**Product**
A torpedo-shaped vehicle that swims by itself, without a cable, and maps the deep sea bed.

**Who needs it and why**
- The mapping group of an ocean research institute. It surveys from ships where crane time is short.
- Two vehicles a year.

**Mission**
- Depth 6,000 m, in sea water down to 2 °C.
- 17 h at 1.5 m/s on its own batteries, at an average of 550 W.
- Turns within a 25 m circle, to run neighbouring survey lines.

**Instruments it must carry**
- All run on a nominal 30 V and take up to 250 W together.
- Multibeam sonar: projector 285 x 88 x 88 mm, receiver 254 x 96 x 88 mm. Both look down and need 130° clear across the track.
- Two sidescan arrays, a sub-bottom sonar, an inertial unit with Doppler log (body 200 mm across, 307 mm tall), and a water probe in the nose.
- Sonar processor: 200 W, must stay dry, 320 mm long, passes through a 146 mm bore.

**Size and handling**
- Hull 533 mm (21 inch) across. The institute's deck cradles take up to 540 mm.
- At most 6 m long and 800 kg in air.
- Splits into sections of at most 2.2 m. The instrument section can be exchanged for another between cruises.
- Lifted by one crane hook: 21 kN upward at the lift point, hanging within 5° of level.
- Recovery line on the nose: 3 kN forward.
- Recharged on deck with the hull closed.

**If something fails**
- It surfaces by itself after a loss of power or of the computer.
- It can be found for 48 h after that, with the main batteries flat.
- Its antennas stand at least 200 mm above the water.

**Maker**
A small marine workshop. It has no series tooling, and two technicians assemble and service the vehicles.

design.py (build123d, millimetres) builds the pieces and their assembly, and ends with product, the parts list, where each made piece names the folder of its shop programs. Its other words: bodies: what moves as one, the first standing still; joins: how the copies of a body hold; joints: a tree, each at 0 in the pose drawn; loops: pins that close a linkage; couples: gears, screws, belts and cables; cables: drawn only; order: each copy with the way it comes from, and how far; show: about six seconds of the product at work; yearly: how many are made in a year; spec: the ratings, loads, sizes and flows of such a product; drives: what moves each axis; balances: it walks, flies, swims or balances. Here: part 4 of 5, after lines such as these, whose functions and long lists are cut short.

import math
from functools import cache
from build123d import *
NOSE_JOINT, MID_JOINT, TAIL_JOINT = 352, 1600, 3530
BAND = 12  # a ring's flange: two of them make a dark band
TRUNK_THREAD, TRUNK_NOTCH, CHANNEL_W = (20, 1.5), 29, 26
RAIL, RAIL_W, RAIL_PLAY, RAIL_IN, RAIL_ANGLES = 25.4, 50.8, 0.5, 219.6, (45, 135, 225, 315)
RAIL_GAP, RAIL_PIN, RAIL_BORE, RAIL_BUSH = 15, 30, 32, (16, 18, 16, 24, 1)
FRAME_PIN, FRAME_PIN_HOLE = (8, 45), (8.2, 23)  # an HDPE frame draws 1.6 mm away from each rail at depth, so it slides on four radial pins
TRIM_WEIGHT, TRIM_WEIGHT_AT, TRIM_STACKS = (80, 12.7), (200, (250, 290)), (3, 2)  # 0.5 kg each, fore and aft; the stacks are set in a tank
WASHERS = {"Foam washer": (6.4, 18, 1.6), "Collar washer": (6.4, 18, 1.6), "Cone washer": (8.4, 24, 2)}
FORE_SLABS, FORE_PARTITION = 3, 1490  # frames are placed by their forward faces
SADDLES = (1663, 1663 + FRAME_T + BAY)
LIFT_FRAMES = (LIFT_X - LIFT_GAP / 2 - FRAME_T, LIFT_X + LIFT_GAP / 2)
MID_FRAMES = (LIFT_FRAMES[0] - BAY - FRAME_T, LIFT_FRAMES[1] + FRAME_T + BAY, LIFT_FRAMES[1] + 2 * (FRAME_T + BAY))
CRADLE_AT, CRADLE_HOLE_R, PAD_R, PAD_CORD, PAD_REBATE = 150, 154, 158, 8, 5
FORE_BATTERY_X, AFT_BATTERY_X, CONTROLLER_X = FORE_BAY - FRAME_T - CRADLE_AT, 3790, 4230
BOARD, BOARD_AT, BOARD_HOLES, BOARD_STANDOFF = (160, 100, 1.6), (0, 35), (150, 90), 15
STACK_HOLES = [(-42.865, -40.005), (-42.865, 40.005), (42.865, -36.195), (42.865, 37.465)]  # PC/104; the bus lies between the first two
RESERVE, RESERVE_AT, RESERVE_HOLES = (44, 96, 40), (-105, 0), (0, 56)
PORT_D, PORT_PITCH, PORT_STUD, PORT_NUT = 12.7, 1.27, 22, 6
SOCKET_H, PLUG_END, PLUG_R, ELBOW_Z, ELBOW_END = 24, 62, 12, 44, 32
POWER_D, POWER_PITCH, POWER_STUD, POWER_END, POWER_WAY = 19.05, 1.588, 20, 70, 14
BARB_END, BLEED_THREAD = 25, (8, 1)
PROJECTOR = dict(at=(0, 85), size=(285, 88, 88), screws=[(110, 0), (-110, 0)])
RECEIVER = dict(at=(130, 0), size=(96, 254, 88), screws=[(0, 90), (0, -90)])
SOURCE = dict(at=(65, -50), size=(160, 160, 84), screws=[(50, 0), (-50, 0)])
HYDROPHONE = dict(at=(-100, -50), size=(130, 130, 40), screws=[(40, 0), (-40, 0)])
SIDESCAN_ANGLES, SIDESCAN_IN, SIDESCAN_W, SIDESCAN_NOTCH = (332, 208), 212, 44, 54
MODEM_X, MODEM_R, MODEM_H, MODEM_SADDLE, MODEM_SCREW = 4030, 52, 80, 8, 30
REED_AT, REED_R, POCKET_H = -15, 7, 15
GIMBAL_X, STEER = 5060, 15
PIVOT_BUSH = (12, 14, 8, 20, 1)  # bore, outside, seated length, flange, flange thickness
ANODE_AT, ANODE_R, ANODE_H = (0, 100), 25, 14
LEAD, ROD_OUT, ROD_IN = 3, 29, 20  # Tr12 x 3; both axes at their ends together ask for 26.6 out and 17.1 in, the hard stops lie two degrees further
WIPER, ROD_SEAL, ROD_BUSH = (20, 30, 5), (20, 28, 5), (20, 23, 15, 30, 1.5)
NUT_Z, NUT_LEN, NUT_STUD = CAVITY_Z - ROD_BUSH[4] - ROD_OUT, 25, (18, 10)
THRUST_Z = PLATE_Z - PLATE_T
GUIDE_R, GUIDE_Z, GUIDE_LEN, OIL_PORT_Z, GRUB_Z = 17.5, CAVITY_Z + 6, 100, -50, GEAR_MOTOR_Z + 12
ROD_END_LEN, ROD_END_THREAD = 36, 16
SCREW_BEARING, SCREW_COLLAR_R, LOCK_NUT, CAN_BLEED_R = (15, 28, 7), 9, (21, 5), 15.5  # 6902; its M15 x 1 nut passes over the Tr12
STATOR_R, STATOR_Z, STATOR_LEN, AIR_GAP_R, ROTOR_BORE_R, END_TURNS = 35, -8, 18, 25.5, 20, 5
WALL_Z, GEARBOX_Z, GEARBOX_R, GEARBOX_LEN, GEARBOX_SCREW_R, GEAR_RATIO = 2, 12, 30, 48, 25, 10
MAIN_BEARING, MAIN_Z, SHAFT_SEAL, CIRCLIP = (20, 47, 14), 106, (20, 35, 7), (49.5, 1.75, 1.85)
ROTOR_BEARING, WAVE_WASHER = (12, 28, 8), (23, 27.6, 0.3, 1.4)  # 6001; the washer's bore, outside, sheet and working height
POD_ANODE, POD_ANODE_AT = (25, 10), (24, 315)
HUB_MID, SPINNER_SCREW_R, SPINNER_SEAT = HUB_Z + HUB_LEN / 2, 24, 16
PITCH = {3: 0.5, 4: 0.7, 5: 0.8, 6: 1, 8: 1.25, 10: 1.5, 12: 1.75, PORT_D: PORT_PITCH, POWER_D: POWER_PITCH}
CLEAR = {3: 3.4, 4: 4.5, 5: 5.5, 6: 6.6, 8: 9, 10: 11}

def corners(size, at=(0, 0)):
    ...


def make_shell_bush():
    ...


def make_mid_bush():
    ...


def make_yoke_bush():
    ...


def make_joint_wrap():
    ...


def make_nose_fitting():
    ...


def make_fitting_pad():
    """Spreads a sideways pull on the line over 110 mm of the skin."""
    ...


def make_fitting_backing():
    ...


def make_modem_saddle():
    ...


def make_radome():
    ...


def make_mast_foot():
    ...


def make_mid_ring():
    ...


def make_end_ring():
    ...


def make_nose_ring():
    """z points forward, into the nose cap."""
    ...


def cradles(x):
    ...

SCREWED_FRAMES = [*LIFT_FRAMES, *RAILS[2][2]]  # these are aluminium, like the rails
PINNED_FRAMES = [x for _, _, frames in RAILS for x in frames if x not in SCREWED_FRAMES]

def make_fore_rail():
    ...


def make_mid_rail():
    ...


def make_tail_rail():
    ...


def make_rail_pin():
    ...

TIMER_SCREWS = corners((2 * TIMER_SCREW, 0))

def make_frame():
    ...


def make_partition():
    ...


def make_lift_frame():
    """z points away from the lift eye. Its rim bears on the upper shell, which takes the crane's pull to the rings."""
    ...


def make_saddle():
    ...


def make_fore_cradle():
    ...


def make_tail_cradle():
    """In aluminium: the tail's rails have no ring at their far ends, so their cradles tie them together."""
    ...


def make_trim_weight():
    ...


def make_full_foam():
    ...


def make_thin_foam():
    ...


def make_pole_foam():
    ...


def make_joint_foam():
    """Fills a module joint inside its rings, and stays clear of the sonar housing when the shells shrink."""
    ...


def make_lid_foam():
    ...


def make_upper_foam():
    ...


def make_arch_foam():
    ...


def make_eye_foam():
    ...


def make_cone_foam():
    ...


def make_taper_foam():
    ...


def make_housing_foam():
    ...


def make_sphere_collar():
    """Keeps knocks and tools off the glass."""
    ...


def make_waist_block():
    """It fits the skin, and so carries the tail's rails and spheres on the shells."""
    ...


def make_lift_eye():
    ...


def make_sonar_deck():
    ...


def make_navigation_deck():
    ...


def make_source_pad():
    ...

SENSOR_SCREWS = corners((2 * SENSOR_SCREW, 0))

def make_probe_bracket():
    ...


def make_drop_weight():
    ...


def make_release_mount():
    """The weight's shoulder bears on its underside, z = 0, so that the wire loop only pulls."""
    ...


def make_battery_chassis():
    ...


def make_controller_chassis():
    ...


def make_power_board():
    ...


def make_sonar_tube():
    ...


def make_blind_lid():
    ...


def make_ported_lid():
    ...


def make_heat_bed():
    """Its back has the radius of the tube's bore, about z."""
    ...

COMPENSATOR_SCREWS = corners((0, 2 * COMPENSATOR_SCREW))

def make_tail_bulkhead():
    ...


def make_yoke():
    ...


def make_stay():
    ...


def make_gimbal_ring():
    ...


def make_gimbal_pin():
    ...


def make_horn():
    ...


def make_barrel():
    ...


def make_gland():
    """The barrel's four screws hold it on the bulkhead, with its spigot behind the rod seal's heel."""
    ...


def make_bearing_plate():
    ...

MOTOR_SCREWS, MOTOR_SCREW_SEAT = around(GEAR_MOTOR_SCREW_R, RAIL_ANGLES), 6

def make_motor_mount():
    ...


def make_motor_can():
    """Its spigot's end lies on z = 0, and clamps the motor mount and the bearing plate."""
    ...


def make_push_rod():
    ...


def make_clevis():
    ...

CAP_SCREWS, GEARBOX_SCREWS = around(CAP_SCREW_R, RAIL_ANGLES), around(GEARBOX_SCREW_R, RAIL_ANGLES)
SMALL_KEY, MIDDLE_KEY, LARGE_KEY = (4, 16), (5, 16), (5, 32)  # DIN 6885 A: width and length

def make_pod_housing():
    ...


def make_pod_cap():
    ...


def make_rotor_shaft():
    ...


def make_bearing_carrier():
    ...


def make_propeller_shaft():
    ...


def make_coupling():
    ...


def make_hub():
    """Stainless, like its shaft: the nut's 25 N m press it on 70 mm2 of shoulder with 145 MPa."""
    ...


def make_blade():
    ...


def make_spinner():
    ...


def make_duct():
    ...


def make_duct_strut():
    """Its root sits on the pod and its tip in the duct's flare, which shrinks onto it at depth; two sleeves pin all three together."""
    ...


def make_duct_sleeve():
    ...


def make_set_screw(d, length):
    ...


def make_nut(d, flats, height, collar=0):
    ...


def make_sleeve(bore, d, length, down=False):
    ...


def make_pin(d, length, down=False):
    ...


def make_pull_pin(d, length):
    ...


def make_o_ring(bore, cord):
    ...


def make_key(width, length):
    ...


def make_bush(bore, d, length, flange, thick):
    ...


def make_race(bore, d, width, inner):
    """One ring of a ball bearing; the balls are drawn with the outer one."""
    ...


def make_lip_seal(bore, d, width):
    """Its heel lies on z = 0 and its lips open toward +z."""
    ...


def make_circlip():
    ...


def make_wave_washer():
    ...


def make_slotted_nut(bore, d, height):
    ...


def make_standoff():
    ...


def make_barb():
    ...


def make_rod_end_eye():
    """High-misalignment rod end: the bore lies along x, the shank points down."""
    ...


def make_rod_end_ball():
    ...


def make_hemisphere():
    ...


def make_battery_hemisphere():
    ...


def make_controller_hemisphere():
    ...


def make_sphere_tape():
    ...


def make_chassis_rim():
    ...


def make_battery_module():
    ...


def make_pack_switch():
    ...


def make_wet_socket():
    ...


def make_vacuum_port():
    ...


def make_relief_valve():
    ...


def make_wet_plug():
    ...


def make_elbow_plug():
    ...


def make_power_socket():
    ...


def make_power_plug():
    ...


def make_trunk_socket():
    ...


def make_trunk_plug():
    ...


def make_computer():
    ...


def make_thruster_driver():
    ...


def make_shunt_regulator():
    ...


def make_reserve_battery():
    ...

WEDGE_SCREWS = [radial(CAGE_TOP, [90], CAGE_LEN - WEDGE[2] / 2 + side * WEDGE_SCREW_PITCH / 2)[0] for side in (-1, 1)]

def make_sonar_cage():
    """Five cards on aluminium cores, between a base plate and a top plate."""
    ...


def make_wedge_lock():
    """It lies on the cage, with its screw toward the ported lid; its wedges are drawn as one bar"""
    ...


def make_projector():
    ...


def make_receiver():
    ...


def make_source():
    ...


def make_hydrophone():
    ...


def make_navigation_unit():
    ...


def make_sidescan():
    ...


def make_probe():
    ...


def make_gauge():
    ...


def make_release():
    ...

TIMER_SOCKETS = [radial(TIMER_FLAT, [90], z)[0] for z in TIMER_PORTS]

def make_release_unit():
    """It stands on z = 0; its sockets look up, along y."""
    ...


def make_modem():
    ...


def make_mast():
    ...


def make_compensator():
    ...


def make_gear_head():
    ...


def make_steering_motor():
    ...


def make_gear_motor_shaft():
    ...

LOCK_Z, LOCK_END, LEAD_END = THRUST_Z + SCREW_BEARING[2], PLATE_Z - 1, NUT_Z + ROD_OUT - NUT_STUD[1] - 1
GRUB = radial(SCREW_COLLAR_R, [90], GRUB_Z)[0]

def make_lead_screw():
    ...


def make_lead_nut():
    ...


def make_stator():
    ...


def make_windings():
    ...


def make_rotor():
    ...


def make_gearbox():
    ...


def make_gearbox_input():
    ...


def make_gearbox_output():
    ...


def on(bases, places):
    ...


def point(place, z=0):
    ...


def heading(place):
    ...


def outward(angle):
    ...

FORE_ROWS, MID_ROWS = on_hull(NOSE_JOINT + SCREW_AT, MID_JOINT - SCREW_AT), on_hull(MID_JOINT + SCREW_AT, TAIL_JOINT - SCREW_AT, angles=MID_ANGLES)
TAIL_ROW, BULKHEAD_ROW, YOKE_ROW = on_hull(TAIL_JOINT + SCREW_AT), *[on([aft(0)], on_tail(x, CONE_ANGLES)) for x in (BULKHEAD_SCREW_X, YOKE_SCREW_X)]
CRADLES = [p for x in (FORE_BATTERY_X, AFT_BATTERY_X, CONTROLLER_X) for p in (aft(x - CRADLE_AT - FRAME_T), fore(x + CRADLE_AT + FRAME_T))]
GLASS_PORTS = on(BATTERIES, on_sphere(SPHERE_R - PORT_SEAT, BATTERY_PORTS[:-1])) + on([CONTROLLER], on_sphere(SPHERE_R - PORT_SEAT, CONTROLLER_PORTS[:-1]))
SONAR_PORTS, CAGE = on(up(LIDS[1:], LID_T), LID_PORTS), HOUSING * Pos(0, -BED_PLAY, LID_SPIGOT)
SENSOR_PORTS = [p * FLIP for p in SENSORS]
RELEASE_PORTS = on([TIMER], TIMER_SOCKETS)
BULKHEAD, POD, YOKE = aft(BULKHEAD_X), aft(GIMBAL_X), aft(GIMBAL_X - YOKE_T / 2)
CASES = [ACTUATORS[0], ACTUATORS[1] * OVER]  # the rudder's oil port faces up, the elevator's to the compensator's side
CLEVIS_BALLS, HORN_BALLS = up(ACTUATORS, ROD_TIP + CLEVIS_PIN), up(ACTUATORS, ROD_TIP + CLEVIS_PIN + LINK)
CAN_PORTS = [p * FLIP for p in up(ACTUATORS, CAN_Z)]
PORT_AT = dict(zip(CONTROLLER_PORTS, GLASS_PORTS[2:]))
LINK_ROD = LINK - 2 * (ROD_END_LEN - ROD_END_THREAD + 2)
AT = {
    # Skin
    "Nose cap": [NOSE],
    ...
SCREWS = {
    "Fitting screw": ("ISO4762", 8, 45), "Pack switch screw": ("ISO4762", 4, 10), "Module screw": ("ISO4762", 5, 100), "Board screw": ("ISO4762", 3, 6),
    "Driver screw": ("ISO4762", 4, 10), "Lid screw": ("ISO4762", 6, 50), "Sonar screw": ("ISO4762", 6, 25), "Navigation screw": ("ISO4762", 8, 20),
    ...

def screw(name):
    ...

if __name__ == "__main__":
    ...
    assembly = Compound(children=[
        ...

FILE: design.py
        *[place * make_joint_wrap() for place in AT["Joint wrap"]],  # Joint wrap
        *[place * make_shell_bush() for place in AT["Shell bush"]],  # Shell bush
        *[place * make_mid_bush() for place in AT["Mid bush"]],  # Mid bush
        *[place * make_yoke_bush() for place in AT["Yoke bush"]],  # Yoke bush
        *[place * screw("Shell screw") for place in AT["Shell screw"]],  # Shell screw
        *[place * screw("Mid shell screw") for place in AT["Mid shell screw"]],  # Mid shell screw
        *[place * make_nose_fitting() for place in AT["Nose fitting"]],  # Nose fitting
        *[place * make_fitting_pad() for place in AT["Fitting pad"]],  # Fitting pad
        *[place * make_fitting_backing() for place in AT["Fitting backing"]],  # Fitting backing
        *[place * screw("Fitting screw") for place in AT["Fitting screw"]],  # Fitting screw
        *[place * make_modem_saddle() for place in AT["Modem saddle"]],  # Modem saddle
        *[place * make_modem() for place in AT["Modem"]],  # Modem
        *[place * screw("Modem screw") for place in AT["Modem screw"]],  # Modem screw
        *[place * make_radome() for place in AT["Radome"]],  # Radome
        *[place * make_pin(2 * REED_R, POCKET_H - 1) for place in AT["Deck switch"]],  # Deck switch
        *[place * make_mast_foot() for place in AT["Mast foot"]],  # Mast foot
        *[place * make_mast() for place in AT["Mast"]],  # Mast
        *[place * make_sleeve(5, 6, 12, True) for place in AT["Insert"]],  # Insert
        *[place * screw("Insert screw") for place in AT["Insert screw"]],  # Insert screw
        *[place * make_nose_ring() for place in AT["Nose ring"]],  # Nose ring
        *[place * make_mid_ring() for place in AT["Mid ring"]],  # Mid ring
        *[place * make_end_ring() for place in AT["End ring"]],  # End ring
        *[place * screw("Joint bolt") for place in AT["Joint bolt"]],  # Joint bolt
        *[place * make_pin(8, 20) for place in AT["Joint dowel"]],  # Joint dowel
        *[place * make_trunk_socket() for place in AT["Trunk socket"]],  # Trunk socket
        *[place * make_trunk_plug() for place in AT["Trunk plug"]],  # Trunk plug
        *[place * make_fore_rail() for place in AT["Fore rail"]],  # Fore rail
        *[place * make_mid_rail() for place in AT["Mid rail"]],  # Mid rail
        *[place * make_tail_rail() for place in AT["Tail rail"]],  # Tail rail
        *[place * make_bush(*RAIL_BUSH) for place in AT["Rail bush"]],  # Rail bush
        *[place * make_rail_pin() for place in AT["Rail pin"]],  # Rail pin
        *[place * screw("Rail screw") for place in AT["Rail screw"]],  # Rail screw
        *[place * screw("Frame screw") for place in AT["Frame screw"]],  # Frame screw
        *[place * make_pull_pin(*FRAME_PIN) for place in AT["Frame pin"]],  # Frame pin
        *[place * make_frame() for place in AT["Frame"]],  # Frame
        *[place * make_partition() for place in AT["Partition"]],  # Partition
        *[place * make_lift_frame() for place in AT["Lift frame"]],  # Lift frame
        *[place * make_saddle() for place in AT["Saddle"]],  # Saddle
        *[place * make_fore_cradle() for place in AT["Fore cradle"]],  # Fore cradle
        *[place * make_tail_cradle() for place in AT["Tail cradle"]],  # Tail cradle
        *[place * make_o_ring(2 * PAD_R - PAD_CORD, PAD_CORD) for place in AT["Cradle cord"]],  # Cradle cord
        *[place * make_trim_weight() for place in AT["Trim weight"]],  # Trim weight
        *[place * screw("Fore trim screw") for place in AT["Fore trim screw"]],  # Fore trim screw
        *[place * screw("Aft trim screw") for place in AT["Aft trim screw"]],  # Aft trim screw
        *[place * make_lift_eye() for place in AT["Lift eye"]],  # Lift eye
        *[place * screw("Lift screw") for place in AT["Lift screw"]],  # Lift screw
        *[place * make_pole_foam() for place in AT["Pole foam"]],  # Pole foam
        *[place * make_joint_foam() for place in AT["Joint foam"]],  # Joint foam
        *[place * make_sleeve(*WASHERS["Foam washer"]) for place in AT["Foam washer"]],  # Foam washer
        *[place * screw("Long foam screw") for place in AT["Long foam screw"]],  # Long foam screw
        *[place * screw("Short foam screw") for place in AT["Short foam screw"]],  # Short foam screw
        *[place * make_lid_foam() for place in AT["Lid foam"]],  # Lid foam
        *[place * make_full_foam() for place in AT["Full foam"]],  # Full foam
        *[place * make_thin_foam() for place in AT["Thin foam"]],  # Thin foam
        *[place * make_upper_foam() for place in AT["Upper foam"]],  # Upper foam
        *[place * make_arch_foam() for place in AT["Arch foam"]],  # Arch foam
        *[place * make_housing_foam() for place in AT["Housing foam"]],  # Housing foam
        *[place * make_sphere_collar() for place in AT["Sphere collar"]],  # Sphere collar
        *[place * make_eye_foam() for place in AT["Eye foam"]],  # Eye foam
        *[place * make_cone_foam() for place in AT["Cone foam"]],  # Cone foam
        *[place * make_taper_foam() for place in AT["Taper foam"]],  # Taper foam
        *[place * make_sleeve(*WASHERS["Collar washer"]) for place in AT["Collar washer"]],  # Collar washer
        *[place * screw("Collar screw") for place in AT["Collar screw"]],  # Collar screw
        *[place * make_sleeve(*WASHERS["Cone washer"]) for place in AT["Cone washer"]],  # Cone washer
        *[place * screw("Cone screw") for place in AT["Cone screw"]],  # Cone screw
        *[place * make_waist_block() for place in AT["Waist block"]],  # Waist block
        *[place * make_hemisphere() for place in AT["Hemisphere"]],  # Hemisphere
        *[place * make_battery_hemisphere() for place in AT["Battery hemisphere"]],  # Battery hemisphere
        *[place * make_controller_hemisphere() for place in AT["Controller hemisphere"]],  # Controller hemisphere
        *[place * make_sphere_tape() for place in AT["Sphere tape"]],  # Sphere tape
        *[place * make_chassis_rim() for place in AT["Chassis rim"]],  # Chassis rim
        *[place * make_battery_chassis() for place in AT["Battery chassis"]],  # Battery chassis
        *[place * make_battery_module() for place in AT["Battery module"]],  # Battery module
        *[place * screw("Module screw") for place in AT["Module screw"]],  # Module screw
        *[place * make_pack_switch() for place in AT["Pack switch"]],  # Pack switch
        *[place * screw("Pack switch screw") for place in AT["Pack switch screw"]],  # Pack switch screw
        *[place * make_controller_chassis() for place in AT["Controller chassis"]],  # Controller chassis
        *[place * make_standoff() for place in AT["Standoff"]],  # Standoff
        *[place * make_power_board() for place in AT["Power board"]],  # Power board
        *[place * screw("Board screw") for place in AT["Board screw"]],  # Board screw
        *[place * make_thruster_driver() for place in AT["Thruster driver"]],  # Thruster driver
        *[place * screw("Driver screw") for place in AT["Driver screw"]],  # Driver screw
        *[place * make_shunt_regulator() for place in AT["Shunt regulator"]],  # Shunt regulator
        *[place * screw("Shunt screw") for place in AT["Shunt screw"]],  # Shunt screw
        *[place * make_computer() for place in AT["Computer"]],  # Computer
        *[place * make_reserve_battery() for place in AT["Reserve battery"]],  # Reserve battery
        *[place * screw("Computer screw") for place in AT["Computer screw"]],  # Computer screw
        *[place * make_wet_socket() for place in AT["Wet socket"]],  # Wet socket
        *[place * make_wet_plug() for place in AT["Wet plug"]],  # Wet plug
        *[place * make_power_socket() for place in AT["Power socket"]],  # Power socket
        *[place * make_power_plug() for place in AT["Power plug"]],  # Power plug
        *[place * make_nut(POWER_D, 28.6, PORT_NUT) for place in AT["Power nut"]],  # Power nut
        *[place * make_elbow_plug() for place in AT["Elbow plug"]],  # Elbow plug
        *[place * make_vacuum_port() for place in AT["Vacuum port"]],  # Vacuum port
        *[place * make_nut(PORT_D, 19, PORT_NUT) for place in AT["Port nut"]],  # Port nut
        *[place * make_sonar_tube() for place in AT["Sonar tube"]],  # Sonar tube
        *[place * make_blind_lid() for place in AT["Blind lid"]],  # Blind lid
        *[place * make_ported_lid() for place in AT["Ported lid"]],  # Ported lid
        *[place * make_o_ring(142, 3.5) for place in AT["Lid O-ring"]],  # Lid O-ring
        *[place * screw("Lid screw") for place in AT["Lid screw"]],  # Lid screw
        *[place * make_relief_valve() for place in AT["Relief valve"]],  # Relief valve
        *[place * make_heat_bed() for place in AT["Heat bed"]],  # Heat bed
        *[place * make_sonar_cage() for place in AT["Sonar electronics"]],  # Sonar electronics
        *[place * screw("Bed screw") for place in AT["Bed screw"]],  # Bed screw
        *[place * make_wedge_lock() for place in AT["Wedge lock"]],  # Wedge lock
        *[place * screw("Wedge screw") for place in AT["Wedge screw"]],  # Wedge screw
        *[place * make_sonar_deck() for place in AT["Sonar deck"]],  # Sonar deck
        *[place * make_navigation_deck() for place in AT["Navigation deck"]],  # Navigation deck
        *[place * screw("Deck screw") for place in AT["Deck screw"]],  # Deck screw
        *[place * make_projector() for place in AT["Multibeam projector"]],  # Multibeam projector
        *[place * make_source_pad() for place in AT["Source pad"]],  # Source pad
        *[place * make_source() for place in AT["Sub-bottom source"]],  # Sub-bottom source
        *[place * make_hydrophone() for place in AT["Sub-bottom receiver"]],  # Sub-bottom receiver
        *[place * make_receiver() for place in AT["Multibeam receiver"]],  # Multibeam receiver
        *[place * screw("Sonar screw") for place in AT["Sonar screw"]],  # Sonar screw
        *[place * make_navigation_unit() for place in AT["Navigation unit"]],  # Navigation unit
        *[place * screw("Navigation screw") for place in AT["Navigation screw"]],  # Navigation screw
        *[place * make_pin(8, 20) for place in AT["Navigation dowel"]],  # Navigation dowel
        *[place * make_sidescan() for place in AT["Sidescan array"]],  # Sidescan array
        *[place * screw("Sidescan screw") for place in AT["Sidescan screw"]],  # Sidescan screw
        *[place * make_probe_bracket() for place in AT["Probe bracket"]],  # Probe bracket
        *[place * screw("Bracket screw") for place in AT["Bracket screw"]],  # Bracket screw
        *[place * make_probe() for place in AT["Probe"]],  # Probe
        *[place * make_gauge() for place in AT["Pressure gauge"]],  # Pressure gauge
        *[place * screw("Sensor screw") for place in AT["Sensor screw"]],  # Sensor screw
        *[place * make_release_mount() for place in AT["Release mount"]],  # Release mount
        *[place * make_release_unit() for place in AT["Release unit"]],  # Release unit
        *[place * screw("Mount screw") for place in AT["Mount screw"]],  # Mount screw
        *[place * make_drop_weight() for place in AT["Drop weight"]],  # Drop weight
        *[place * make_pin(6, 28) for place in AT["Weight pin"]],  # Weight pin
        *[place * make_release() for place in AT["Release"]],  # Release
        *[place * screw("Release bolt") for place in AT["Release bolt"]],  # Release bolt
        *[place * make_tail_bulkhead() for place in AT["Tail bulkhead"]],  # Tail bulkhead
        *[place * make_yoke() for place in AT["Yoke"]],  # Yoke
        *[place * make_stay() for place in AT["Stay"]],  # Stay
        *[place * screw("Stay screw") for place in AT["Stay screw"]],  # Stay screw
        *[place * screw("Yoke screw") for place in AT["Yoke screw"]],  # Yoke screw
        *[place * make_sleeve(CLEAR[8], 2 * ANODE_R, ANODE_H) for place in AT["Anode"]],  # Anode
        *[place * screw("Anode screw") for place in AT["Anode screw"]],  # Anode screw
        *[place * make_compensator() for place in AT["Compensator"]],  # Compensator
        *[place * screw("Compensator screw") for place in AT["Compensator screw"]],  # Compensator screw
        *[place * make_gimbal_ring() for place in AT["Gimbal ring"]],  # Gimbal ring
        *[place * make_bush(*PIVOT_BUSH) for place in AT["Pivot bush"]],  # Pivot bush
        *[place * make_gimbal_pin() for place in AT["Gimbal pin"]],  # Gimbal pin
        *[place * screw("Pin screw") for place in AT["Pin screw"]],  # Pin screw
        *[place * make_horn() for place in AT["Horn"]],  # Horn
        *[place * screw("Horn screw") for place in AT["Horn screw"]],  # Horn screw
        *[place * make_rod_end_eye() for place in AT["Rod end"]],  # Rod end
        *[place * make_rod_end_ball() for place in AT["Rod end ball"]],  # Rod end ball
        *[place * make_pin(8, LINK_ROD, True) for place in AT["Link rod"]],  # Link rod
        *[place * make_nut(8, 13, 4) for place in AT["Jam nut"]],  # Jam nut
        *[place * make_barrel() for place in AT["Barrel"]],  # Barrel
        *[place * make_gland() for place in AT["Gland"]],  # Gland
        *[place * screw("Barrel screw") for place in AT["Barrel screw"]],  # Barrel screw
        *[place * make_lip_seal(*WIPER) for place in AT["Rod wiper"]],  # Rod wiper
        *[place * make_lip_seal(*ROD_SEAL) for place in AT["Rod seal"]],  # Rod seal
        *[place * make_bush(*ROD_BUSH) for place in AT["Rod bush"]],  # Rod bush
        *[place * make_pin(4, GUIDE_LEN) for place in AT["Guide pin"]],  # Guide pin
        *[place * make_bearing_plate() for place in AT["Bearing plate"]],  # Bearing plate
        *[place * make_race(*SCREW_BEARING, False) for place in AT["Screw bearing outer"]],  # Screw bearing outer
        *[place * make_race(*SCREW_BEARING, True) for place in AT["Screw bearing inner"]],  # Screw bearing inner
        *[place * make_slotted_nut(SCREW_BEARING[0], *LOCK_NUT) for place in AT["Screw lock nut"]],  # Screw lock nut
        *[place * make_lead_screw() for place in AT["Lead screw"]],  # Lead screw
        *[place * screw("Lead screw grub") for place in AT["Lead screw grub"]],  # Lead screw grub
        *[place * make_lead_nut() for place in AT["Lead nut"]],  # Lead nut
        *[place * make_push_rod() for place in AT["Push rod"]],  # Push rod
        *[place * make_clevis() for place in AT["Clevis"]],  # Clevis
        *[place * screw("Clevis screw") for place in AT["Clevis screw"]],  # Clevis screw
        *[place * screw("Clevis bolt") for place in AT["Clevis bolt"]],  # Clevis bolt
        *[place * make_nut(8, 13, 6.8, 2.4) for place in AT["Clevis nut"]],  # Clevis nut
        *[place * make_motor_mount() for place in AT["Motor mount"]],  # Motor mount
        *[place * make_gear_head() for place in AT["Gear head"]],  # Gear head
        *[place * make_steering_motor() for place in AT["Steering motor"]],  # Steering motor
        *[place * make_gear_motor_shaft() for place in AT["Gear motor shaft"]],  # Gear motor shaft
        *[place * screw("Gear motor screw") for place in AT["Gear motor screw"]],  # Gear motor screw
        *[place * make_motor_can() for place in AT["Motor can"]],  # Motor can
        *[place * make_o_ring(42.5, 2) for place in AT["Can O-ring"]],  # Can O-ring
        *[place * screw("Can screw") for place in AT["Can screw"]],  # Can screw
        *[place * make_barb() for place in AT["Oil barb"]],  # Oil barb
        *[place * make_set_screw(BLEED_THREAD[0], 8) for place in AT["Bleed plug"]],  # Bleed plug
        *[place * make_pod_housing() for place in AT["Pod housing"]],  # Pod housing
        *[place * make_pod_cap() for place in AT["Pod cap"]],  # Pod cap
        *[place * make_o_ring(66.5, 2) for place in AT["Cap O-ring"]],  # Cap O-ring
        *[place * screw("Cap screw") for place in AT["Cap screw"]],  # Cap screw
        *[place * make_sleeve(CLEAR[5], *POD_ANODE) for place in AT["Pod anode"]],  # Pod anode
        *[place * screw("Pod anode screw") for place in AT["Pod anode screw"]],  # Pod anode screw
        *[place * make_stator() for place in AT["Stator"]],  # Stator
        *[place * make_windings() for place in AT["Windings"]],  # Windings
        *[place * make_rotor() for place in AT["Rotor"]],  # Rotor
        *[place * make_rotor_shaft() for place in AT["Rotor shaft"]],  # Rotor shaft
        *[place * make_race(*ROTOR_BEARING, False) for place in AT["Rotor bearing outer"]],  # Rotor bearing outer
        *[place * make_race(*ROTOR_BEARING, True) for place in AT["Rotor bearing inner"]],  # Rotor bearing inner
        *[place * make_wave_washer() for place in AT["Wave washer"]],  # Wave washer
        *[place * make_key(*SMALL_KEY) for place in AT["Rotor key"]],  # Rotor key
        *[place * make_gearbox() for place in AT["Gearbox"]],  # Gearbox
        *[place * make_gearbox_input() for place in AT["Gearbox input"]],  # Gearbox input
        *[place * make_gearbox_output() for place in AT["Gearbox output"]],  # Gearbox output
        *[place * screw("Gearbox screw") for place in AT["Gearbox screw"]],  # Gearbox screw
        *[place * make_key(*MIDDLE_KEY) for place in AT["Coupling key"]],  # Coupling key
        *[place * make_coupling() for place in AT["Coupling"]],  # Coupling
        *[place * screw("Coupling screw") for place in AT["Coupling screw"]],  # Coupling screw
        *[place * make_bearing_carrier() for place in AT["Bearing carrier"]],  # Bearing carrier
        *[place * make_o_ring(72.5, 2) for place in AT["Carrier O-ring"]],  # Carrier O-ring
        *[place * screw("Carrier screw") for place in AT["Carrier screw"]],  # Carrier screw
        *[place * make_race(*MAIN_BEARING, False) for place in AT["Main bearing outer"]],  # Main bearing outer
        *[place * make_race(*MAIN_BEARING, True) for place in AT["Main bearing inner"]],  # Main bearing inner
        *[place * make_circlip() for place in AT["Circlip"]],  # Circlip
        *[place * make_slotted_nut(20, 32, 6) for place in AT["Shaft lock nut"]],  # Shaft lock nut
        *[place * make_lip_seal(*SHAFT_SEAL) for place in AT["Shaft seal"]],  # Shaft seal
        *[place * make_propeller_shaft() for place in AT["Propeller shaft"]],  # Propeller shaft
        *[place * make_key(*LARGE_KEY) for place in AT["Hub key"]],  # Hub key
        *[place * make_hub() for place in AT["Hub"]],  # Hub
        *[place * make_sleeve(13, 24, 2.5) for place in AT["Hub washer"]],  # Hub washer
        *[place * make_nut(12, 18, 10.8, 3.6) for place in AT["Hub nut"]],  # Hub nut
        *[place * make_blade() for place in AT["Blade"]],  # Blade
        *[place * screw("Blade screw") for place in AT["Blade screw"]],  # Blade screw
        *[place * make_spinner() for place in AT["Spinner"]],  # Spinner
        *[place * screw("Spinner screw") for place in AT["Spinner screw"]],  # Spinner screw
        *[place * make_duct() for place in AT["Duct"]],  # Duct
        *[place * make_duct_strut() for place in AT["Duct strut"]],  # Duct strut
        *[place * make_duct_sleeve() for place in AT["Duct sleeve"]],  # Duct sleeve
        *[place * screw("Duct screw") for place in AT["Duct screw"]],  # Duct screw
    ])


# ======== Pieces ========

YELLOW, BLACK, WHITE = "#f0d018 plastic", "black plastic", "white plastic"
ALUMINIUM, STAINLESS, TITANIUM = "aluminium 6061-T6", "stainless steel 316", "titanium grade 2"
FOAM_GRADE, TITANIUM_GRADE = "rigid syntactic foam, 0.49 g/cm3, rated 6000 m", "titanium grade 5, Ti-6Al-4V, annealed"
HARD_COAT, RUBBER = "dark grey anodised aluminium", "black rubber"
MADE = {
    ("ABS", YELLOW): ["Nose cap", "Fore upper shell", "Fore lower shell", "Mid upper shell", "Mid lower shell", "Tail upper shell", "Tail lower shell",
                      "Fore seam strip", "Mid seam strip", "Tail seam strip", "Rub strip"],
    (ALUMINIUM, HARD_COAT): ["Nose ring", "Mid ring", "End ring", "Lift frame", "Tail cradle", "Tail bulkhead", "Yoke", "Gimbal ring", "Clevis", "Barrel", "Gland", "Motor can",
                             "Pod housing", "Pod cap", "Bearing carrier", "Fore rail", "Mid rail", "Tail rail", "Sonar deck", "Navigation deck", "Stay", "Probe bracket"],
    (ALUMINIUM, "aluminium"): ["Battery chassis", "Controller chassis", "Bearing plate", "Motor mount", "Heat bed"],  # dry, or in oil
    (STAINLESS, "stainless steel"): ["Nose fitting", "Fitting backing", "Trim weight", "Gimbal pin", "Horn", "Push rod", "Rotor shaft", "Propeller shaft", "Coupling", "Hub", "Rail pin",
                                     "Shell bush", "Mid bush", "Yoke bush", "Duct sleeve"],
    (STAINLESS, "#26282c paint"): ["Lift eye"],
    (TITANIUM, "titanium"): ["Sonar tube", "Blind lid", "Ported lid"],
    ("mild steel S235", "orange paint"): ["Drop weight"],
    ("HDPE", WHITE): ["Frame", "Partition", "Saddle", "Fore cradle", "Sphere collar", "Waist block"],
    ("acetal (POM)", "#14182e plastic"): ["Duct"],
    ("PA12", "#14182e plastic"): ["Duct strut"],
    ("acetal (POM)", BLACK): ["Release mount", "Spinner"],
    ("PA12", BLACK): ["Modem saddle", "Mast foot", "Fitting pad"],
    ("PA12", "#1b2350 plastic"): ["Blade"],
    ("PA12", WHITE): ["Radome"],
    ("rubber CR", RUBBER): ["Joint wrap", "Source pad"],
    ("FR4", "green"): ["Power board"],
    ("foam", "#e9e4d2 plastic"): ["Full foam", "Upper foam", "Arch foam", "Housing foam", "Eye foam", "Pole foam", "Joint foam", "Lid foam", "Cone foam", "Thin foam", "Taper foam"],
}


def made(name, material, finish, **more):
    return {"folder": name.lower().replace(" ", "_"), "material": material, "finish": finish, **more}


def standard(name):
    return {"bought": name, "material": STAINLESS, "finish": "stainless steel"}


def bought(name, material, finish, grams, *threads, **more):
    return {"bought": name, "material": material, "finish": finish, "grams": grams, **({"threads": list(threads)} if threads else {}), **more}


def thread(d, z0, z1, place=Pos(), male=False, pitch=None):
    return {"male": male, "d": d, "pitch": pitch or PITCH[d], "from": list((place * Pos(0, 0, z0)).position), "to": list((place * Pos(0, 0, z1)).position)}


def taps(d, depth, places):
    return [thread(d, 0, depth, p) for p in on([Pos()], places)]


def sonar(name, unit, grams):
    return bought(name, "titanium and polyurethane", RUBBER, grams, *taps(6, -15, unit["screws"]))


STUD = thread(PORT_D, 0, -PORT_STUD, male=True)
SENSOR_TAPS = [*taps(6, 15, SENSOR_SCREWS), thread(PORT_D, 0, PORT_STUD + 1)]
SLEEVE = thread(16, 12, SOCKET_H, pitch=PORT_PITCH)
GEAR_MOTOR = "planetary gear motor 36 mm, 19:1, 30 V, 300 rpm, 0.6 N m, 1 A, brushless, oil-proof to 6000 m, built-in current-limiting CAN controller, multi-turn absolute encoder"
LEAD_SET = "lead screw Tr12 x 3 with bronze nut, stainless, end machined"
THRUST_MOTOR = "frameless torque motor 70 x 18, bore 40, 1.25 N m, wound for 30 V, 18 A, 3500 rpm, Hall sensors"
GEARBOX = "planetary gearbox 60 mm, 10:1, 15 N m, 24 N m peak"
ROD_END = "female rod end M8 with high-misalignment ball, stainless, lined, tilts 28 deg"
MAIN = "angular contact ball bearing 7204, 20 x 47 x 14"
SPHERE = "borosilicate glass hemisphere 432 x 14, ground, 6700 m"
BOUGHT = {
    **{name: standard("{} M{}x{}".format(*size)) for name, size in SCREWS.items()},
    "Joint bolt": {**standard("{} M{}x{}".format(*SCREWS["Joint bolt"])), "finish": "blackened steel"},  # black like the band that it lies in
    "Joint dowel": standard("ISO2338 8x20"), "Navigation dowel": standard("ISO2338 8x20"), "Weight pin": standard("ISO2338 6x28"), "Guide pin": standard(f"ISO2338 4x{GUIDE_LEN}"),
    "Frame pin": bought("dowel pin ISO8735 {} x {} with puller thread, stainless".format(*FRAME_PIN), STAINLESS, "stainless steel", 16.5),
    "Clevis nut": standard("ISO7040 M8"), "Hub nut": standard("ISO7040 M12"), "Jam nut": standard("ISO4035 M8"),
    **dict.fromkeys(("Foam washer", "Collar washer"), bought("large washer ISO7093 M6, 18 x 1.6, stainless", STAINLESS, "stainless steel", 2.8)),
    "Cone washer": bought("large washer ISO7093 M8, 24 x 2, stainless", STAINLESS, "stainless steel", 6.3),
    "Hub washer": standard("ISO7089 M12"), "Link rod": standard(f"ROD M8x{LINK_ROD}"), "Insert": {"bought": "INSERT M5x12"},
    **{name: {"bought": f"ORING {size}", "material": "rubber NBR"} for name, size in
       {"Cradle cord": "308x8", "Lid O-ring": "142x3.5", "Can O-ring": "42.5x2", "Cap O-ring": "66.5x2", "Carrier O-ring": "72.5x2"}.items()},
    **{f"{name} bearing {ring}": {"bought": f"BEARING {size}"} for name, size in (("Screw", 6902), ("Rotor", 6001)) for ring in ("outer", "inner")},
    "Wave washer": bought("wave spring washer for bearing 6001, 27.6 x 23 x 0.3, 40 N", "spring steel", "bright steel", 0.43, flexible=True),
    "Main bearing outer": bought(MAIN, "bearing steel", "steel", 78),
    "Main bearing inner": bought(MAIN, "bearing steel", "steel", 32),
    "Circlip": bought("bore circlip DIN 472 47 x 1.75, groove 49.5 x 1.85", "spring steel", "blackened spring steel", 6.5, flexible=True),
    "Shaft lock nut": bought("slotted lock nut KM4, M20 x 1, self-locking", "steel", "steel", 19, thread(20, 0, 6, pitch=1)),
    "Screw lock nut": bought("slotted lock nut M15 x 1, 21 x 5, self-locking", "steel", "steel", 6, thread(SCREW_BEARING[0], 0, LOCK_NUT[1], pitch=1)),
    "Rotor key": bought("parallel key DIN6885 A 4 x 4 x 16, steel C45", "steel C45", "bright steel", 1.9),
    "Coupling key": bought("parallel key DIN6885 A 5 x 5 x 16, steel C45", "steel C45", "bright steel", 2.9),
    "Hub key": bought("parallel key DIN6885 A 5 x 5 x 32, stainless", STAINLESS, "stainless steel", 6.1),
    "Pivot bush": bought("flanged plain bush 12 x 14 x 9, flange 20, plastic", "filled pa6 with solid lubricant", "dark grey plastic", 0.8),
    "Rail bush": bought("flanged plain bush 16 x 18 x 17, flange 24, plastic", "filled pa6 with solid lubricant", "dark grey plastic", 1.6),
    "Rod bush": bought("flanged plain bush 20 x 23 x 16.5, flange 30, plastic", "filled pa6 with solid lubricant", "dark grey plastic", 3),
    "Rod seal": bought("hydraulic rod seal 20 x 28 x 5, polyurethane u-cup, 400 bar", "polyurethane 93 shore a", "blue", 1.5),
    "Rod wiper": bought("rod wiper 20 x 30 x 5, press-in, nbr", "rubber NBR", RUBBER, 4),
    "Shaft seal": bought("rotary shaft seal 20 x 35 x 7, type AS, nbr", "rubber NBR", RUBBER, 10),
    "Oil barb": bought("hose fitting with union nut, hose 9 x 6, taper thread M10x1 with sealant, stainless", STAINLESS, "stainless steel", 28, thread(10, -1, -8, male=True, pitch=1)),
    "Bleed plug": bought("taper plug DIN 906 M8 x 1 with sealant, stainless", STAINLESS, "stainless steel", 2.6, thread(8, 0, -8, male=True, pitch=BLEED_THREAD[1])),
    "Standoff": bought("board pillar M3 x 15 with stud, brass", "brass", "brass", 3.3, thread(3, 0, -6, male=True), thread(3, BOARD_STANDOFF, BOARD_STANDOFF - 7)),
    "Rod end": bought(ROD_END, STAINLESS, "stainless steel", 36, thread(8, -ROD_END_LEN, ROD_END_THREAD - ROD_END_LEN)),
    "Rod end ball": bought(ROD_END, STAINLESS, "chrome", 20),
    "Anode": bought("zinc disc anode 50 x 14", "zinc", "zinc", 190),
    "Pod anode": bought("zinc disc anode 25 x 10", "zinc", "zinc", 33),
    "Hemisphere": bought(SPHERE, "glass", "clear", 8600),
    "Battery hemisphere": bought(SPHERE + ", 2 ports", "glass", "clear", 8600),
    "Controller hemisphere": bought(SPHERE + ", 11 ports", "glass", "clear", 8550),
    "Sphere tape": bought("butyl sealing tape 50 mm", "rubber", RUBBER, 90),
    "Chassis rim": bought("rubber edge channel 14 x 16 for 6.35 plate", "rubber EPDM", RUBBER, 250),
    "Battery module": bought("lithium-ion module 29.6 V 42 Ah, 1.25 kWh, with protection board, fuse and thermistor", "lithium-ion cells", "blue plastic", 6500),
    "Pack switch": bought("solid-state pack switch 40 V 20 A with ideal diode, soft start, self-resetting trip, 30 A fuse, diode-blocked charge input, enable and CAN",
                          "aluminium", "black anodised aluminium", 160),
    "Reserve battery": bought("lithium-ion standby pack 14.4 V 3.4 Ah with its own diode-blocked 15 W charger, protection board, fuse and thermistor",
                              "lithium-ion cells", "blue plastic", 230, *taps(3, 8, corners(RESERVE_HOLES))),
    "Computer": bought("PC/104 stack: processor, CAN, serial and input with leak and vacuum sensors, acoustic modem and supply cards, 30 V 15 W", "FR4", "green", 520, *taps(3, 8, STACK_HOLES)),
    "Thruster driver": bought("brushless servo drive 50 V, 20 A, 40 A peak, supply limited to 24 A, Hall inputs and enable", "aluminium", "black anodised aluminium", 300),
    "Shunt regulator": bought("shunt regulator with built-in braking resistor, clamps at 35 V, 25 A peak, 100 J a stop", "aluminium", "black anodised aluminium", 190),
    "Sonar electronics": bought("conduction-cooled sonar processor and logger with fused outputs, 30 V 200 W", "FR4 and aluminium", "green", 6000, *taps(3, -8, WEDGE_SCREWS)),
    "Wedge lock": bought("spring-loaded wedge lock clamp 12.7 x 12.7 x 300, 3 kN", "aluminium", "black anodised aluminium", 120),
    "Relief valve": bought("pressure relief valve 1/2-20 with vacuum test port and O-ring, opens outward at 0.7 bar, rated 6000 m", "titanium", "titanium", 35, STUD),
    "Wet socket": bought("wet-mate bulkhead socket 1/2-20, keyed, 20 A, 700 bar, with its O-ring", "titanium and neoprene", "titanium", 45,
                         STUD, thread(16, 12, SOCKET_H, male=True, pitch=PORT_PITCH)),
    "Wet plug": bought("wet-mate plug with locking sleeve, keyed, 20 A", "acetal and neoprene", "red plastic", 22, SLEEVE),
    "Power socket": bought("wet-mate bulkhead socket 3/4-16, keyed, 3 x 50 A and 6 signal pins, 700 bar, with its O-ring", "titanium and neoprene", "titanium", 85,
                           thread(POWER_D, 0, -POWER_STUD, male=True), thread(22, 12, SOCKET_H, male=True, pitch=POWER_PITCH)),
    "Power plug": bought("wet-mate plug with locking sleeve, keyed, 3 x 50 A and 6 signal pins", "acetal and neoprene", "red plastic", 45, thread(22, 12, SOCKET_H, pitch=POWER_PITCH)),
    "Power nut": bought("hex nut 3/4-16 with nylon face", STAINLESS, "stainless steel", 20, thread(POWER_D, 0, PORT_NUT)),
    "Elbow plug": bought("wet-mate right-angle plug with locking sleeve, keyed, 20 A", "acetal and neoprene", "red plastic", 26, SLEEVE),
    "Vacuum port": bought("vacuum port 1/2-20 with cap and O-ring", "titanium", "titanium", 30, STUD),
    "Port nut": bought("hex nut 1/2-20 with nylon face", STAINLESS, "stainless steel", 9, thread(PORT_D, 0, PORT_NUT)),
    "Trunk socket": bought("wet-mate panel socket M20, keyed, 25 A", "acetal and neoprene", RUBBER, 45, thread(TRUNK_THREAD[0], 0, -2 * BAND, male=True, pitch=TRUNK_THREAD[1])),
    "Trunk plug": bought("wet-mate plug with M20 locking sleeve, keyed, 25 A", "acetal and neoprene", "red plastic", 25, thread(TRUNK_THREAD[0], 0, BAND + 1, pitch=TRUNK_THREAD[1])),
    "Multibeam projector": sonar("multibeam sonar projector 400 kHz, 6000 m", PROJECTOR, 5400),
    "Multibeam receiver": sonar("multibeam sonar receiver 400 kHz, 6000 m", RECEIVER, 6500),
    "Sub-bottom source": sonar("sub-bottom chirp transducer 1 to 16 kHz, 6000 m", SOURCE, 7500),
    "Sub-bottom receiver": sonar("sub-bottom hydrophone panel, 6000 m", HYDROPHONE, 1200),
    "Sidescan array": bought("sidescan sonar array 110 and 410 kHz, 6000 m", "titanium and polyurethane", RUBBER, 2300),
    "Navigation unit": bought("ring-laser inertial unit with 300 kHz Doppler log, 30 V 35 W, 6000 m", "titanium", "titanium", 26000),
    "Probe": bought("pumped conductivity, temperature and depth probe, 7000 m", "titanium", "light grey plastic", 2400, *SENSOR_TAPS),
    "Pressure gauge": bought("quartz pressure gauge 700 bar", STAINLESS, "stainless steel", 1550, *SENSOR_TAPS),
    "Release": bought("corroding-wire release 1.1 kN, 10 to 24 V", "PVC and stainless wire", BLACK, 15),

    "Release unit": bought("acoustic release controller with its own 18 V battery and fuse, timer, depth switch and isolated watchdog input, 6000 m", "titanium", "titanium", 850,
                           *taps(6, 17, TIMER_SCREWS), *taps(PORT_D, -PORT_STUD - 1, TIMER_SOCKETS)),
    "Modem": bought("acoustic modem and tracking transducer 9 to 14 kHz, 6000 m", "polyurethane", RUBBER, 1100, *taps(5, 14, corners((2 * MODEM_SCREW, 0)))),
    "Deck switch": bought("latching magnetic switch, two poles, potted, 50 V 1 A", "polyurethane", BLACK, 5),
    "Mast": bought("mast with GPS, Iridium and radio antennas, beacon and LED strobe in its head, their pressure switch (off below 10 m), potted, 6000 m", "polyurethane", BLACK, 320),
    "Compensator": bought("oil compensator 0.25 l, spring and rolling diaphragm, 0.3 to 0.5 bar", "acetal and stainless", BLACK, 950, *taps(6, 13, COMPENSATOR_SCREWS)),
    "Gear head": bought(GEAR_MOTOR, "steel and zinc", "steel", 152, *taps(3, -7, MOTOR_SCREWS)),
    "Steering motor": bought(GEAR_MOTOR, "zinc steel", "grey zinc steel", 230),
    "Gear motor shaft": bought(GEAR_MOTOR, "steel C45", "steel", 11),
    "Lead screw": bought(LEAD_SET, STAINLESS, "stainless steel", 100, thread(SCREW_BEARING[0], LOCK_Z, LOCK_END, male=True, pitch=1), thread(4, 0, -5, GRUB)),
    "Lead nut": bought(LEAD_SET, "phosphor bronze", "bronze", 140, thread(NUT_STUD[0], 0, -NUT_STUD[1], pitch=1)),
    "Stator": bought(THRUST_MOTOR, "laminated silicon steel", "steel", 161),
    "Windings": bought(THRUST_MOTOR, "copper, potted", "copper", 113),
    "Rotor": bought(THRUST_MOTOR, "steel ring with neodymium magnets", "nickel", 113),
    "Gearbox": bought(GEARBOX, "steel", "blackened steel", 680, *taps(4, 8, GEARBOX_SCREWS)),
    "Gearbox input": bought(GEARBOX, "steel", "steel", 70),
    "Gearbox output": bought(GEARBOX, "steel", "steel", 200),
}


# ======== Bodies and joins ========

def of(name, *numbers):
    """Copies of a piece, by their numbers; all of them if none is given."""
    return [f"{name}-{n}" for n in numbers or range(1, len(AT[name]) + 1)]


def every(*names):
    return [copy for name in names for copy in of(name)]


def share(name, k, parts):
    """The numbers of the k-th of so many equal shares of a piece's copies."""
    count = len(AT[name]) // parts
    return range((k - 1) * count + 1, k * count + 1)


def joined(first, second, how):
    return [[a, second[min(i, len(second) - 1)], how] for i, a in enumerate(first)]


AXES = {1: "rudder", 2: "elevator"}
BODIES = {
    "hull": [],
    "gimbal": [*of("Gimbal ring"), *of("Pivot bush", 1, 2), *of("Gimbal pin", 3, 4), *of("Pin screw", 3, 4), *of("Pod anode", 2), *of("Pod anode screw", 2)],
    "pod": [*every("Pod housing", "Pod cap", "Cap O-ring", "Cap screw", "Stator", "Windings", "Rotor bearing outer", "Gearbox", "Gearbox screw", "Bearing carrier", "Carrier O-ring",
                   "Carrier screw", "Main bearing outer", "Circlip", "Shaft seal", "Wave washer", "Duct", "Duct strut", "Duct sleeve", "Duct screw", "Horn", "Horn screw"),
            *of("Pivot bush", 3, 4), *of("Rod end ball", 2, 4), *of("Power socket", 2), *of("Power plug", 2), *of("Oil barb", 3), *of("Bleed plug", 3, 4),
            *of("Pod anode", 1), *of("Pod anode screw", 1)],
    "propeller": every("Propeller shaft", "Main bearing inner", "Shaft lock nut", "Coupling", "Coupling key", "Coupling screw", "Gearbox output", "Hub", "Hub key", "Hub washer",
                       "Hub nut", "Blade", "Blade screw", "Spinner", "Spinner screw"),
    "rotor": every("Rotor", "Rotor shaft", "Rotor bearing inner", "Rotor key", "Gearbox input"),
}
for k, axis in AXES.items():
    BODIES[f"{axis} screw"] = [f"{name}-{k}" for name in ("Lead screw", "Screw bearing inner", "Screw lock nut", "Lead screw grub", "Gear motor shaft")]
    BODIES[f"{axis} rod"] = [f"{name}-{k}" for name in ("Push rod", "Lead nut", "Clevis", "Clevis screw", "Clevis bolt", "Clevis nut")] + of("Rod end ball", 2 * k - 1)
    BODIES[f"{axis} link"] = of("Link rod", k) + of("Rod end", 2 * k - 1, 2 * k) + of("Jam nut", 2 * k - 1, 2 * k)

JOINS = [
    *[j for part in ("Fore", "Mid", "Tail") for j in joined(of(f"{part} seam strip"), of(f"{part} lower shell"), "glue")],
    *joined(of("Rub strip"), of("Fore upper shell"), "glue"),
    # self-adhesive, peeled off to part the hull
    *joined(every("Mid upper shell", "Mid lower shell", "Tail upper shell", "Tail lower shell") + of("Mid ring", 2) + of("End ring", 2), of("Joint wrap"), "glue"),
    *joined(of("Insert"), of("Radome", 1, 1) + of("Mast foot"), "press"),  # set with heat
    *joined(of("Deck switch"), of("Radome"), "glue"),
    *joined(of("Mast"), of("Mast foot"), "glue"),
    *joined(of("Joint dowel"), of("Mid ring", 1, 1, 2), "press"),
    *joined(of("Rail bush"), every("Fore rail", "Mid rail"), "press"),
    *[[f"Frame pin-{4 * k + n}", f"{'Fore' if x < MID_JOINT else 'Mid'} rail-{n}", "press"] for k, x in enumerate(PINNED_FRAMES) for n in range(1, 5)],
    *joined(of("Wedge lock"), of("Sonar tube"), "clamp"),
    *joined(of("Navigation dowel"), of("Navigation deck"), "press"),
    *joined(of("Weight pin"), of("Drop weight"), "press"),
    *joined(of("Chassis rim"), of("Hemisphere"), "glue"),
    *joined(of("Chassis rim"), every("Battery chassis", "Controller chassis"), "glue"),
    # A partial vacuum holds each sphere's ground halves together; the tape only seals the equator and peels off
    *joined(of("Sphere tape"), of("Hemisphere"), "glue"),
    *joined(of("Sphere tape"), every("Battery hemisphere", "Controller hemisphere"), "glue"),
    *joined(of("Pivot bush"), of("Gimbal ring", 1, 1) + of("Pod housing"), "press"),
    *[j for name in ("Rod bush", "Guide pin") for j in joined(of(name), of("Barrel"), "press")],
    *joined(of("Rod wiper"), of("Gland"), "press"),
    *joined(of("Stator"), of("Pod housing"), "glue"),
    *joined(of("Rotor"), of("Rotor shaft"), "glue"),
    *joined(of("Rotor bearing inner"), of("Rotor shaft"), "press"),
    *joined(of("Shaft seal"), of("Bearing carrier"), "press"),
]

GIMBAL_CENTRE, AFT, FORWARD, ABOVE, BELOW = point(POD), (0, 1, 0), (0, -1, 0), (0, 0, 1), (0, 0, -1)
JOINTS = [
    {"name": "rudder", "type": "hinge", "on": "hull", "moves": "gimbal", "at": GIMBAL_CENTRE, "axis": ABOVE, "range": [-STEER, STEER]},
    {"name": "elevator", "type": "hinge", "on": "gimbal", "moves": "pod", "at": GIMBAL_CENTRE, "axis": outward(0), "range": [-STEER, STEER]},
    {"name": "propeller", "type": "hinge", "on": "pod", "moves": "propeller", "at": point(POD, HUB_MID), "axis": FORWARD},
    {"name": "thruster rotor", "type": "hinge", "on": "pod", "moves": "rotor", "at": point(POD, STATOR_Z), "axis": FORWARD},
]
LOOPS = []
COUPLES = [{"follows": "thruster rotor", "drive": "propeller", "ratio": GEAR_RATIO, "between": ["Gearbox input-1", "Gearbox output-1"], "unit": True}]
for k, axis in AXES.items():
    JOINTS += [
        {"name": f"{axis} rod", "type": "slide", "on": "hull", "moves": f"{axis} rod", "at": point(CASES[k - 1]), "axis": AFT, "range": [-ROD_IN, ROD_OUT]},
        {"name": f"{axis} link", "type": "ball", "on": f"{axis} rod", "moves": f"{axis} link", "at": point(CLEVIS_BALLS[k - 1]), "axis": AFT, "range": [-20, 20]},
        {"name": f"{axis} screw", "type": "hinge", "on": "hull", "moves": f"{axis} screw", "at": point(CASES[k - 1], THRUST_Z), "axis": AFT},
    ]
    LOOPS.append({"between": [f"{axis} link", "pod"], "type": "ball", "at": point(HORN_BALLS[k - 1]), "axis": AFT})
    COUPLES.append({"follows": f"{axis} screw", "drive": f"{axis} rod", "ratio": -360 / LEAD, "between": [f"Lead screw-{k}", f"Lead nut-{k}"], "unit": True})

# 0.6 N m on the 3 mm lead at 42 % gives 525 N, or 42 N m on the lever; 300 rpm gives 15 mm/s, or 10.7 deg/s.
# The screw's friction and the gear head's drag hold the duct without power. The absolute encoders keep their place, so no axis is homed; each drive's current limit holds the peak.
# 1.25 N m through 10:1 at 90 % gives 11 N m at 350 rpm; cruising takes 4.5 N m at 300 rpm for 52 N of thrust.
DRIVES = [
    *[{"joint": axis, "by": [f"Gear head-{k}", f"Gear motor shaft-{k}"], "rated": 40, "peak": 70, "speed": 10.7} for k, axis in AXES.items()],
    {"joint": "propeller", "by": ["Stator-1", "Rotor-1"], "rated": 11, "peak": 24, "speed": 2100},
]


# ======== Order of assembly ========

def put(copies, way=None, travel=0):
    return [{"put": copies, **({"from": way, "travel": travel} if way else {})}]


def singly(copies, way, travel):
    return [step for copy in copies for step in put([copy], way, travel)]


def fit(name, numbers=(), travel=None, sign=1):
    """Each copy goes in along its own z; a screw, over its own length."""
    travel = travel or SCREWS[name][2] + 2
    return [step for n in numbers or range(1, len(AT[name]) + 1) for step in put(of(name, n), heading(AT[name][n - 1]) * sign, travel)]


def at_ports(name, ports, travel):
    """Fits the copies that belong at those places."""
    return fit(name, [AT[name].index(port) + 1 for port in ports], travel)


def anodes(*numbers):
    return fit("Anode", numbers, 20) + fit("Anode screw", numbers)


def wound(copies):
    return [{"put": copies, "in_place": "wound"}]


def group(name, steps, way, travel):
    return [{"group": name, "steps": steps}, *put([f"@{name}"], way, travel)]


def sphere(k, lid, contents, ports, way, power=()):
    """The chassis is fitted out and bonded into the plain half; the ported half closes it under vacuum."""
    top = put(lid) + fit("Wet socket", ports, 30) + fit("Vacuum port", [k], 30) + fit("Port nut", [*ports, len(GLASS_PORTS) + k], 15) + [*power]
    return group(f"sphere {k}", put(of("Hemisphere", k)) + group(f"chassis {k}", contents + wound(of("Chassis rim", k)), way, 260)
                 + group(f"lid {k}", top, way, 260) + wound(of("Sphere tape", k)), AFT, 1400)


def battery(k):
    contents = put(of("Battery chassis", k)) + fit("Battery module", share("Battery module", k, 2), 20) + fit("Module screw", share("Module screw", k, 2))
    contents += fit("Pack switch", [k], 20) + fit("Pack switch screw", share("Pack switch screw", k, 2))
    return sphere(k, of("Battery hemisphere", k), contents, [k], FORWARD) + fit("Elbow plug", [k], 16)


def controller():
    contents = (put(of("Controller chassis")) + fit("Computer", travel=20) + fit("Reserve battery", travel=20) + fit("Computer screw") + fit("Thruster driver", travel=20)
                + fit("Driver screw") + fit("Shunt regulator", travel=20) + fit("Shunt screw") + fit("Standoff", travel=10) + fit("Power board", travel=20) + fit("Board screw"))
    return sphere(3, of("Controller hemisphere"), contents, range(3, len(GLASS_PORTS) + 1), AFT, fit("Power socket", [1], 30) + fit("Power nut", travel=15))


def frame_screws(x):
    """The four screws or pins of the frame at x."""
    name, frames = ("Frame screw", SCREWED_FRAMES) if x in SCREWED_FRAMES else ("Frame pin", PINNED_FRAMES)
    return fit(name, share(name, frames.index(x) + 1, len(frames)), FRAME_PIN[1] + 2)


def slid(copies, x=None, way=AFT):
    """Slid along the rails; a frame is then screwed or pinned to them."""
    return singly(copies, way, 1400) + (frame_screws(x) if x else [])


def cradled(k, x, contents):
    """A sphere between its two cradles, each with its collar."""
    def cradle(n, station):
        steps = put([every("Fore cradle", "Tail cradle")[n - 1]]) + fit("Cradle cord", [n], 20) + fit("Sphere collar", [n], 20)
        screws = share("Collar screw", n, len(CRADLES))
        steps += fit("Collar washer", screws, 10) + fit("Collar screw", screws)
        return group(f"cradle {n}", steps, AFT, 1400) + frame_screws(station)
    return cradle(2 * k - 1, cradles(x)[0]) + contents + cradle(2 * k, cradles(x)[1])


def sonar_housing():
    def lid(k, name, extra, way):
        steps = put(of(name)) + singly(of("Lid O-ring", 2 * k - 1, 2 * k), -Vector(way), 25) + extra
        return group(f"sonar lid {k}", steps, way, 60) + fit("Lid screw", share("Lid screw", k, 2))
    processor = put(of("Heat bed")) + put(of("Sonar electronics"), ABOVE, 20) + fit("Bed screw") + put(of("Wedge lock"), ABOVE, 20) + fit("Wedge screw")
    return (put(of("Sonar tube")) + singly(of("Saddle", 1) + of("Housing foam") + of("Saddle", 2), AFT, 450) + lid(1, "Blind lid", [], FORWARD)
            + group("processor", processor, AFT, 400) + lid(2, "Ported lid", at_ports("Wet socket", SONAR_PORTS, 30) + fit("Relief valve", travel=30), AFT))


def shell_screws(rows, lower):
    """The bushes and screws of one half shell, in those rows."""
    half = [place for place in rows if (heading(place).Z < 0) == lower]
    kinds = {name: [place for place in half if place in AT[name]] for name in ("Shell bush", "Mid bush", "Yoke bush", "Shell screw", "Mid shell screw")}
    return [step for name, places in kinds.items() if places for step in at_ports(name, places, 27)]


def lower_shell(part, rows):
    """It spaces the module's rings, so it goes on before the modules are joined."""
    steps = put(of(f"{part} lower shell")) + put(of(f"{part} seam strip", 1), outward(180), 20) + put(of(f"{part} seam strip", 2), outward(0), 20)
    return group(f"{part} belly", steps, BELOW, 320) + shell_screws(rows, True)


def midbody():
    def ring(k):
        return put(of("Mid ring", k)) + fit("Joint dowel", (2 * k - 1, 2 * k), 20, -1) + fit("Trunk socket", (2 * k - 1, 2 * k), 45)
    weight = put(of("Drop weight")) + put(of("Release"), ABOVE, 30) + fit("Weight pin", travel=32)
    timer = put(of("Release unit")) + at_ports("Wet socket", RELEASE_PORTS, 30) + at_ports("Wet plug", RELEASE_PORTS, 16)
    aft_deck = put(of("Lift frame", 2)) + put(of("Navigation deck"), AFT, 20) + fit("Deck screw", (3, 4))
    return [
        *put(of("Lift frame", 1)), *put(of("Sonar deck"), FORWARD, 20), *fit("Deck screw", (1, 2)), *group("release unit", timer, AFT, 150),
        *singly(every("Eye foam", "Release mount"), AFT, 150), *put(of("Lift eye"), ABOVE, 100),
        *group("aft deck", aft_deck, AFT, 150), *fit("Lift screw"), *fit("Mount screw"), *anodes(5, 6),
        *singly(every("Multibeam projector", "Source pad", "Sub-bottom source", "Sub-bottom receiver", "Multibeam receiver"), BELOW, 150), *fit("Sonar screw"),
        *fit("Navigation dowel", travel=20), {"put": of("Navigation unit"), "path": [(0, 0, 165), (0, 400, 0)]}, *fit("Navigation screw"),
        *group("weight", weight, BELOW, 200), *fit("Release bolt"),
        *[step for n, angle in enumerate(RAIL_ANGLES, 1) for step in group(f"mid rail {n}", put(of("Mid rail", n)) + fit("Rail bush", [n + 4], 20), outward(angle), 60)],
        *frame_screws(LIFT_FRAMES[0]), *frame_screws(LIFT_FRAMES[1]),
        *slid(of("Upper foam", 4, 3, 2, 1), way=FORWARD), *slid(of("Frame", 1), MID_FRAMES[0], FORWARD), *fit("Deck screw", (5, 6)), *slid(of("Lid foam", 2, 1), way=FORWARD),
        *group("sonar housing", sonar_housing(), FORWARD, 700), *frame_screws(SADDLES[0]), *frame_screws(SADDLES[1]), *at_ports("Wet plug", SONAR_PORTS, 16),
        *slid(of("Arch foam") + of("Upper foam", 5)), *slid(of("Frame", 2), MID_FRAMES[1]), *fit("Deck screw", (7, 8)),
        *slid(of("Full foam")[FORE_SLABS - 1:]), *slid(of("Partition", 2), MID_FRAMES[2]), *fit("Joint foam", [3], 60),
        *fit("Foam washer", share("Foam washer", 2, 2), 10), *fit("Short foam screw"),
        *[step for n, angle in enumerate(SIDESCAN_ANGLES, 1) for step in put(of("Sidescan array", n), outward(angle), 90)], *fit("Sidescan screw"),
        *group("mid ring 1", ring(1) + fit("Rail pin", share("Rail pin", 2, 2), 10) + fit("Rail screw", share("Rail screw", 3, 5)), FORWARD, 120),
        *group("mid ring 2", ring(2), AFT, 120), *fit("Rail screw", share("Rail screw", 4, 5)), *lower_shell("Mid", MID_ROWS),
    ]


def trim_weights(copies, screws):
    return fit("Trim weight", copies, 20) + fit(screws)


def nose_module():
    def sensor(name, port):
        return group(name.lower(), put(of(name)) + at_ports("Wet socket", [port], 30), FORWARD, 40)
    sensors = put(of("Probe bracket")) + sensor("Probe", SENSOR_PORTS[0]) + sensor("Pressure gauge", SENSOR_PORTS[1]) + fit("Sensor screw") + anodes(2)
    return [
        *put(of("Nose ring")), *fit("Rail pin", share("Rail pin", 1, 2), 10), *fit("Rail screw", share("Rail screw", 1, 5)),
        *[step for n in share("Fore rail", 1, 1) for step in group(f"fore rail {n}", put(of("Fore rail", n)) + fit("Rail bush", [n], 20), AFT, 60)], *anodes(3, 4),
        *group("sensors", sensors, FORWARD, 100), *fit("Bracket screw"), *at_ports("Wet plug", SENSOR_PORTS, 16), *cradled(1, FORE_BATTERY_X, battery(1)),
        *slid(of("Pole foam") + of("Full foam")[:FORE_SLABS - 1] + of("Thin foam")), *slid(of("Partition", 1), FORE_PARTITION), *fit("Joint foam", (1, 2), 120),
        *fit("Foam washer", share("Foam washer", 1, 2), 10), *fit("Long foam screw"),
        *put(of("End ring", 1), AFT, 60), *fit("Rail screw", share("Rail screw", 2, 5)),
        *trim_weights(range(1, 2 * TRIM_STACKS[0] + 1), "Fore trim screw"), *lower_shell("Fore", FORE_ROWS),
    ]


TOP_PORTS = [PORT_AT[angle] for angle in (45, 75, 135)]  # their leads come down through the tail's top


def tail_module():
    return [
        *put(of("End ring", 2)), *singly(of("Tail rail"), AFT, 60), *fit("Rail screw", share("Rail screw", 5, 5)),
        *cradled(2, AFT_BATTERY_X, battery(2)), *anodes(7, 8), *slid(of("Waist block")), *cradled(3, CONTROLLER_X, controller()),
        *at_ports("Wet plug", [port for port in GLASS_PORTS[2:] if port not in TOP_PORTS], 16), *fit("Power plug", [1], 16),
        *trim_weights(range(2 * TRIM_STACKS[0] + 1, 2 * sum(TRIM_STACKS) + 1), "Aft trim screw"), *lower_shell("Tail", TAIL_ROW),
    ]


def actuator(k):
    def own(*names):
        return [f"{name}-{k}" for name in names]

    def screws(name):
        return fit(name, share(name, k, 2))
    spindle = put(own("Lead screw")) + put(own("Screw bearing outer", "Screw bearing inner"), AFT, 90) + put(own("Screw lock nut"), AFT, 90)
    cartridge = (put(own("Motor mount")) + put(own("Gear head", "Steering motor", "Gear motor shaft"), FORWARD, 40) + screws("Gear motor screw")
                 + group(f"spindle {k}", spindle, AFT, 40) + fit("Lead screw grub", [k], 25) + put(own("Bearing plate"), AFT, 90)
                 + group(f"ram {k}", put(own("Lead nut")) + put(own("Push rod"), AFT, 15), AFT, 60))
    can = put(own("Motor can")) + put(own("Can O-ring"), AFT, 15) + at_ports("Wet socket", CAN_PORTS[k - 1:k], 30) + fit("Bleed plug", [k], 12)
    return (put(own("Barrel")) + put(own("Rod bush"), FORWARD, 150) + put(own("Guide pin"), FORWARD, 150) + group(f"cartridge {k}", cartridge, FORWARD, 200)
            + put(own("Rod seal"), AFT, 45) + group(f"can {k}", can, FORWARD, 130) + screws("Can screw") + fit("Oil barb", [k], 12) + fit("Elbow plug", [k + 2], 16))


def pod_anode(k):
    return fit("Pod anode", [k], 12) + fit("Pod anode screw", [k])
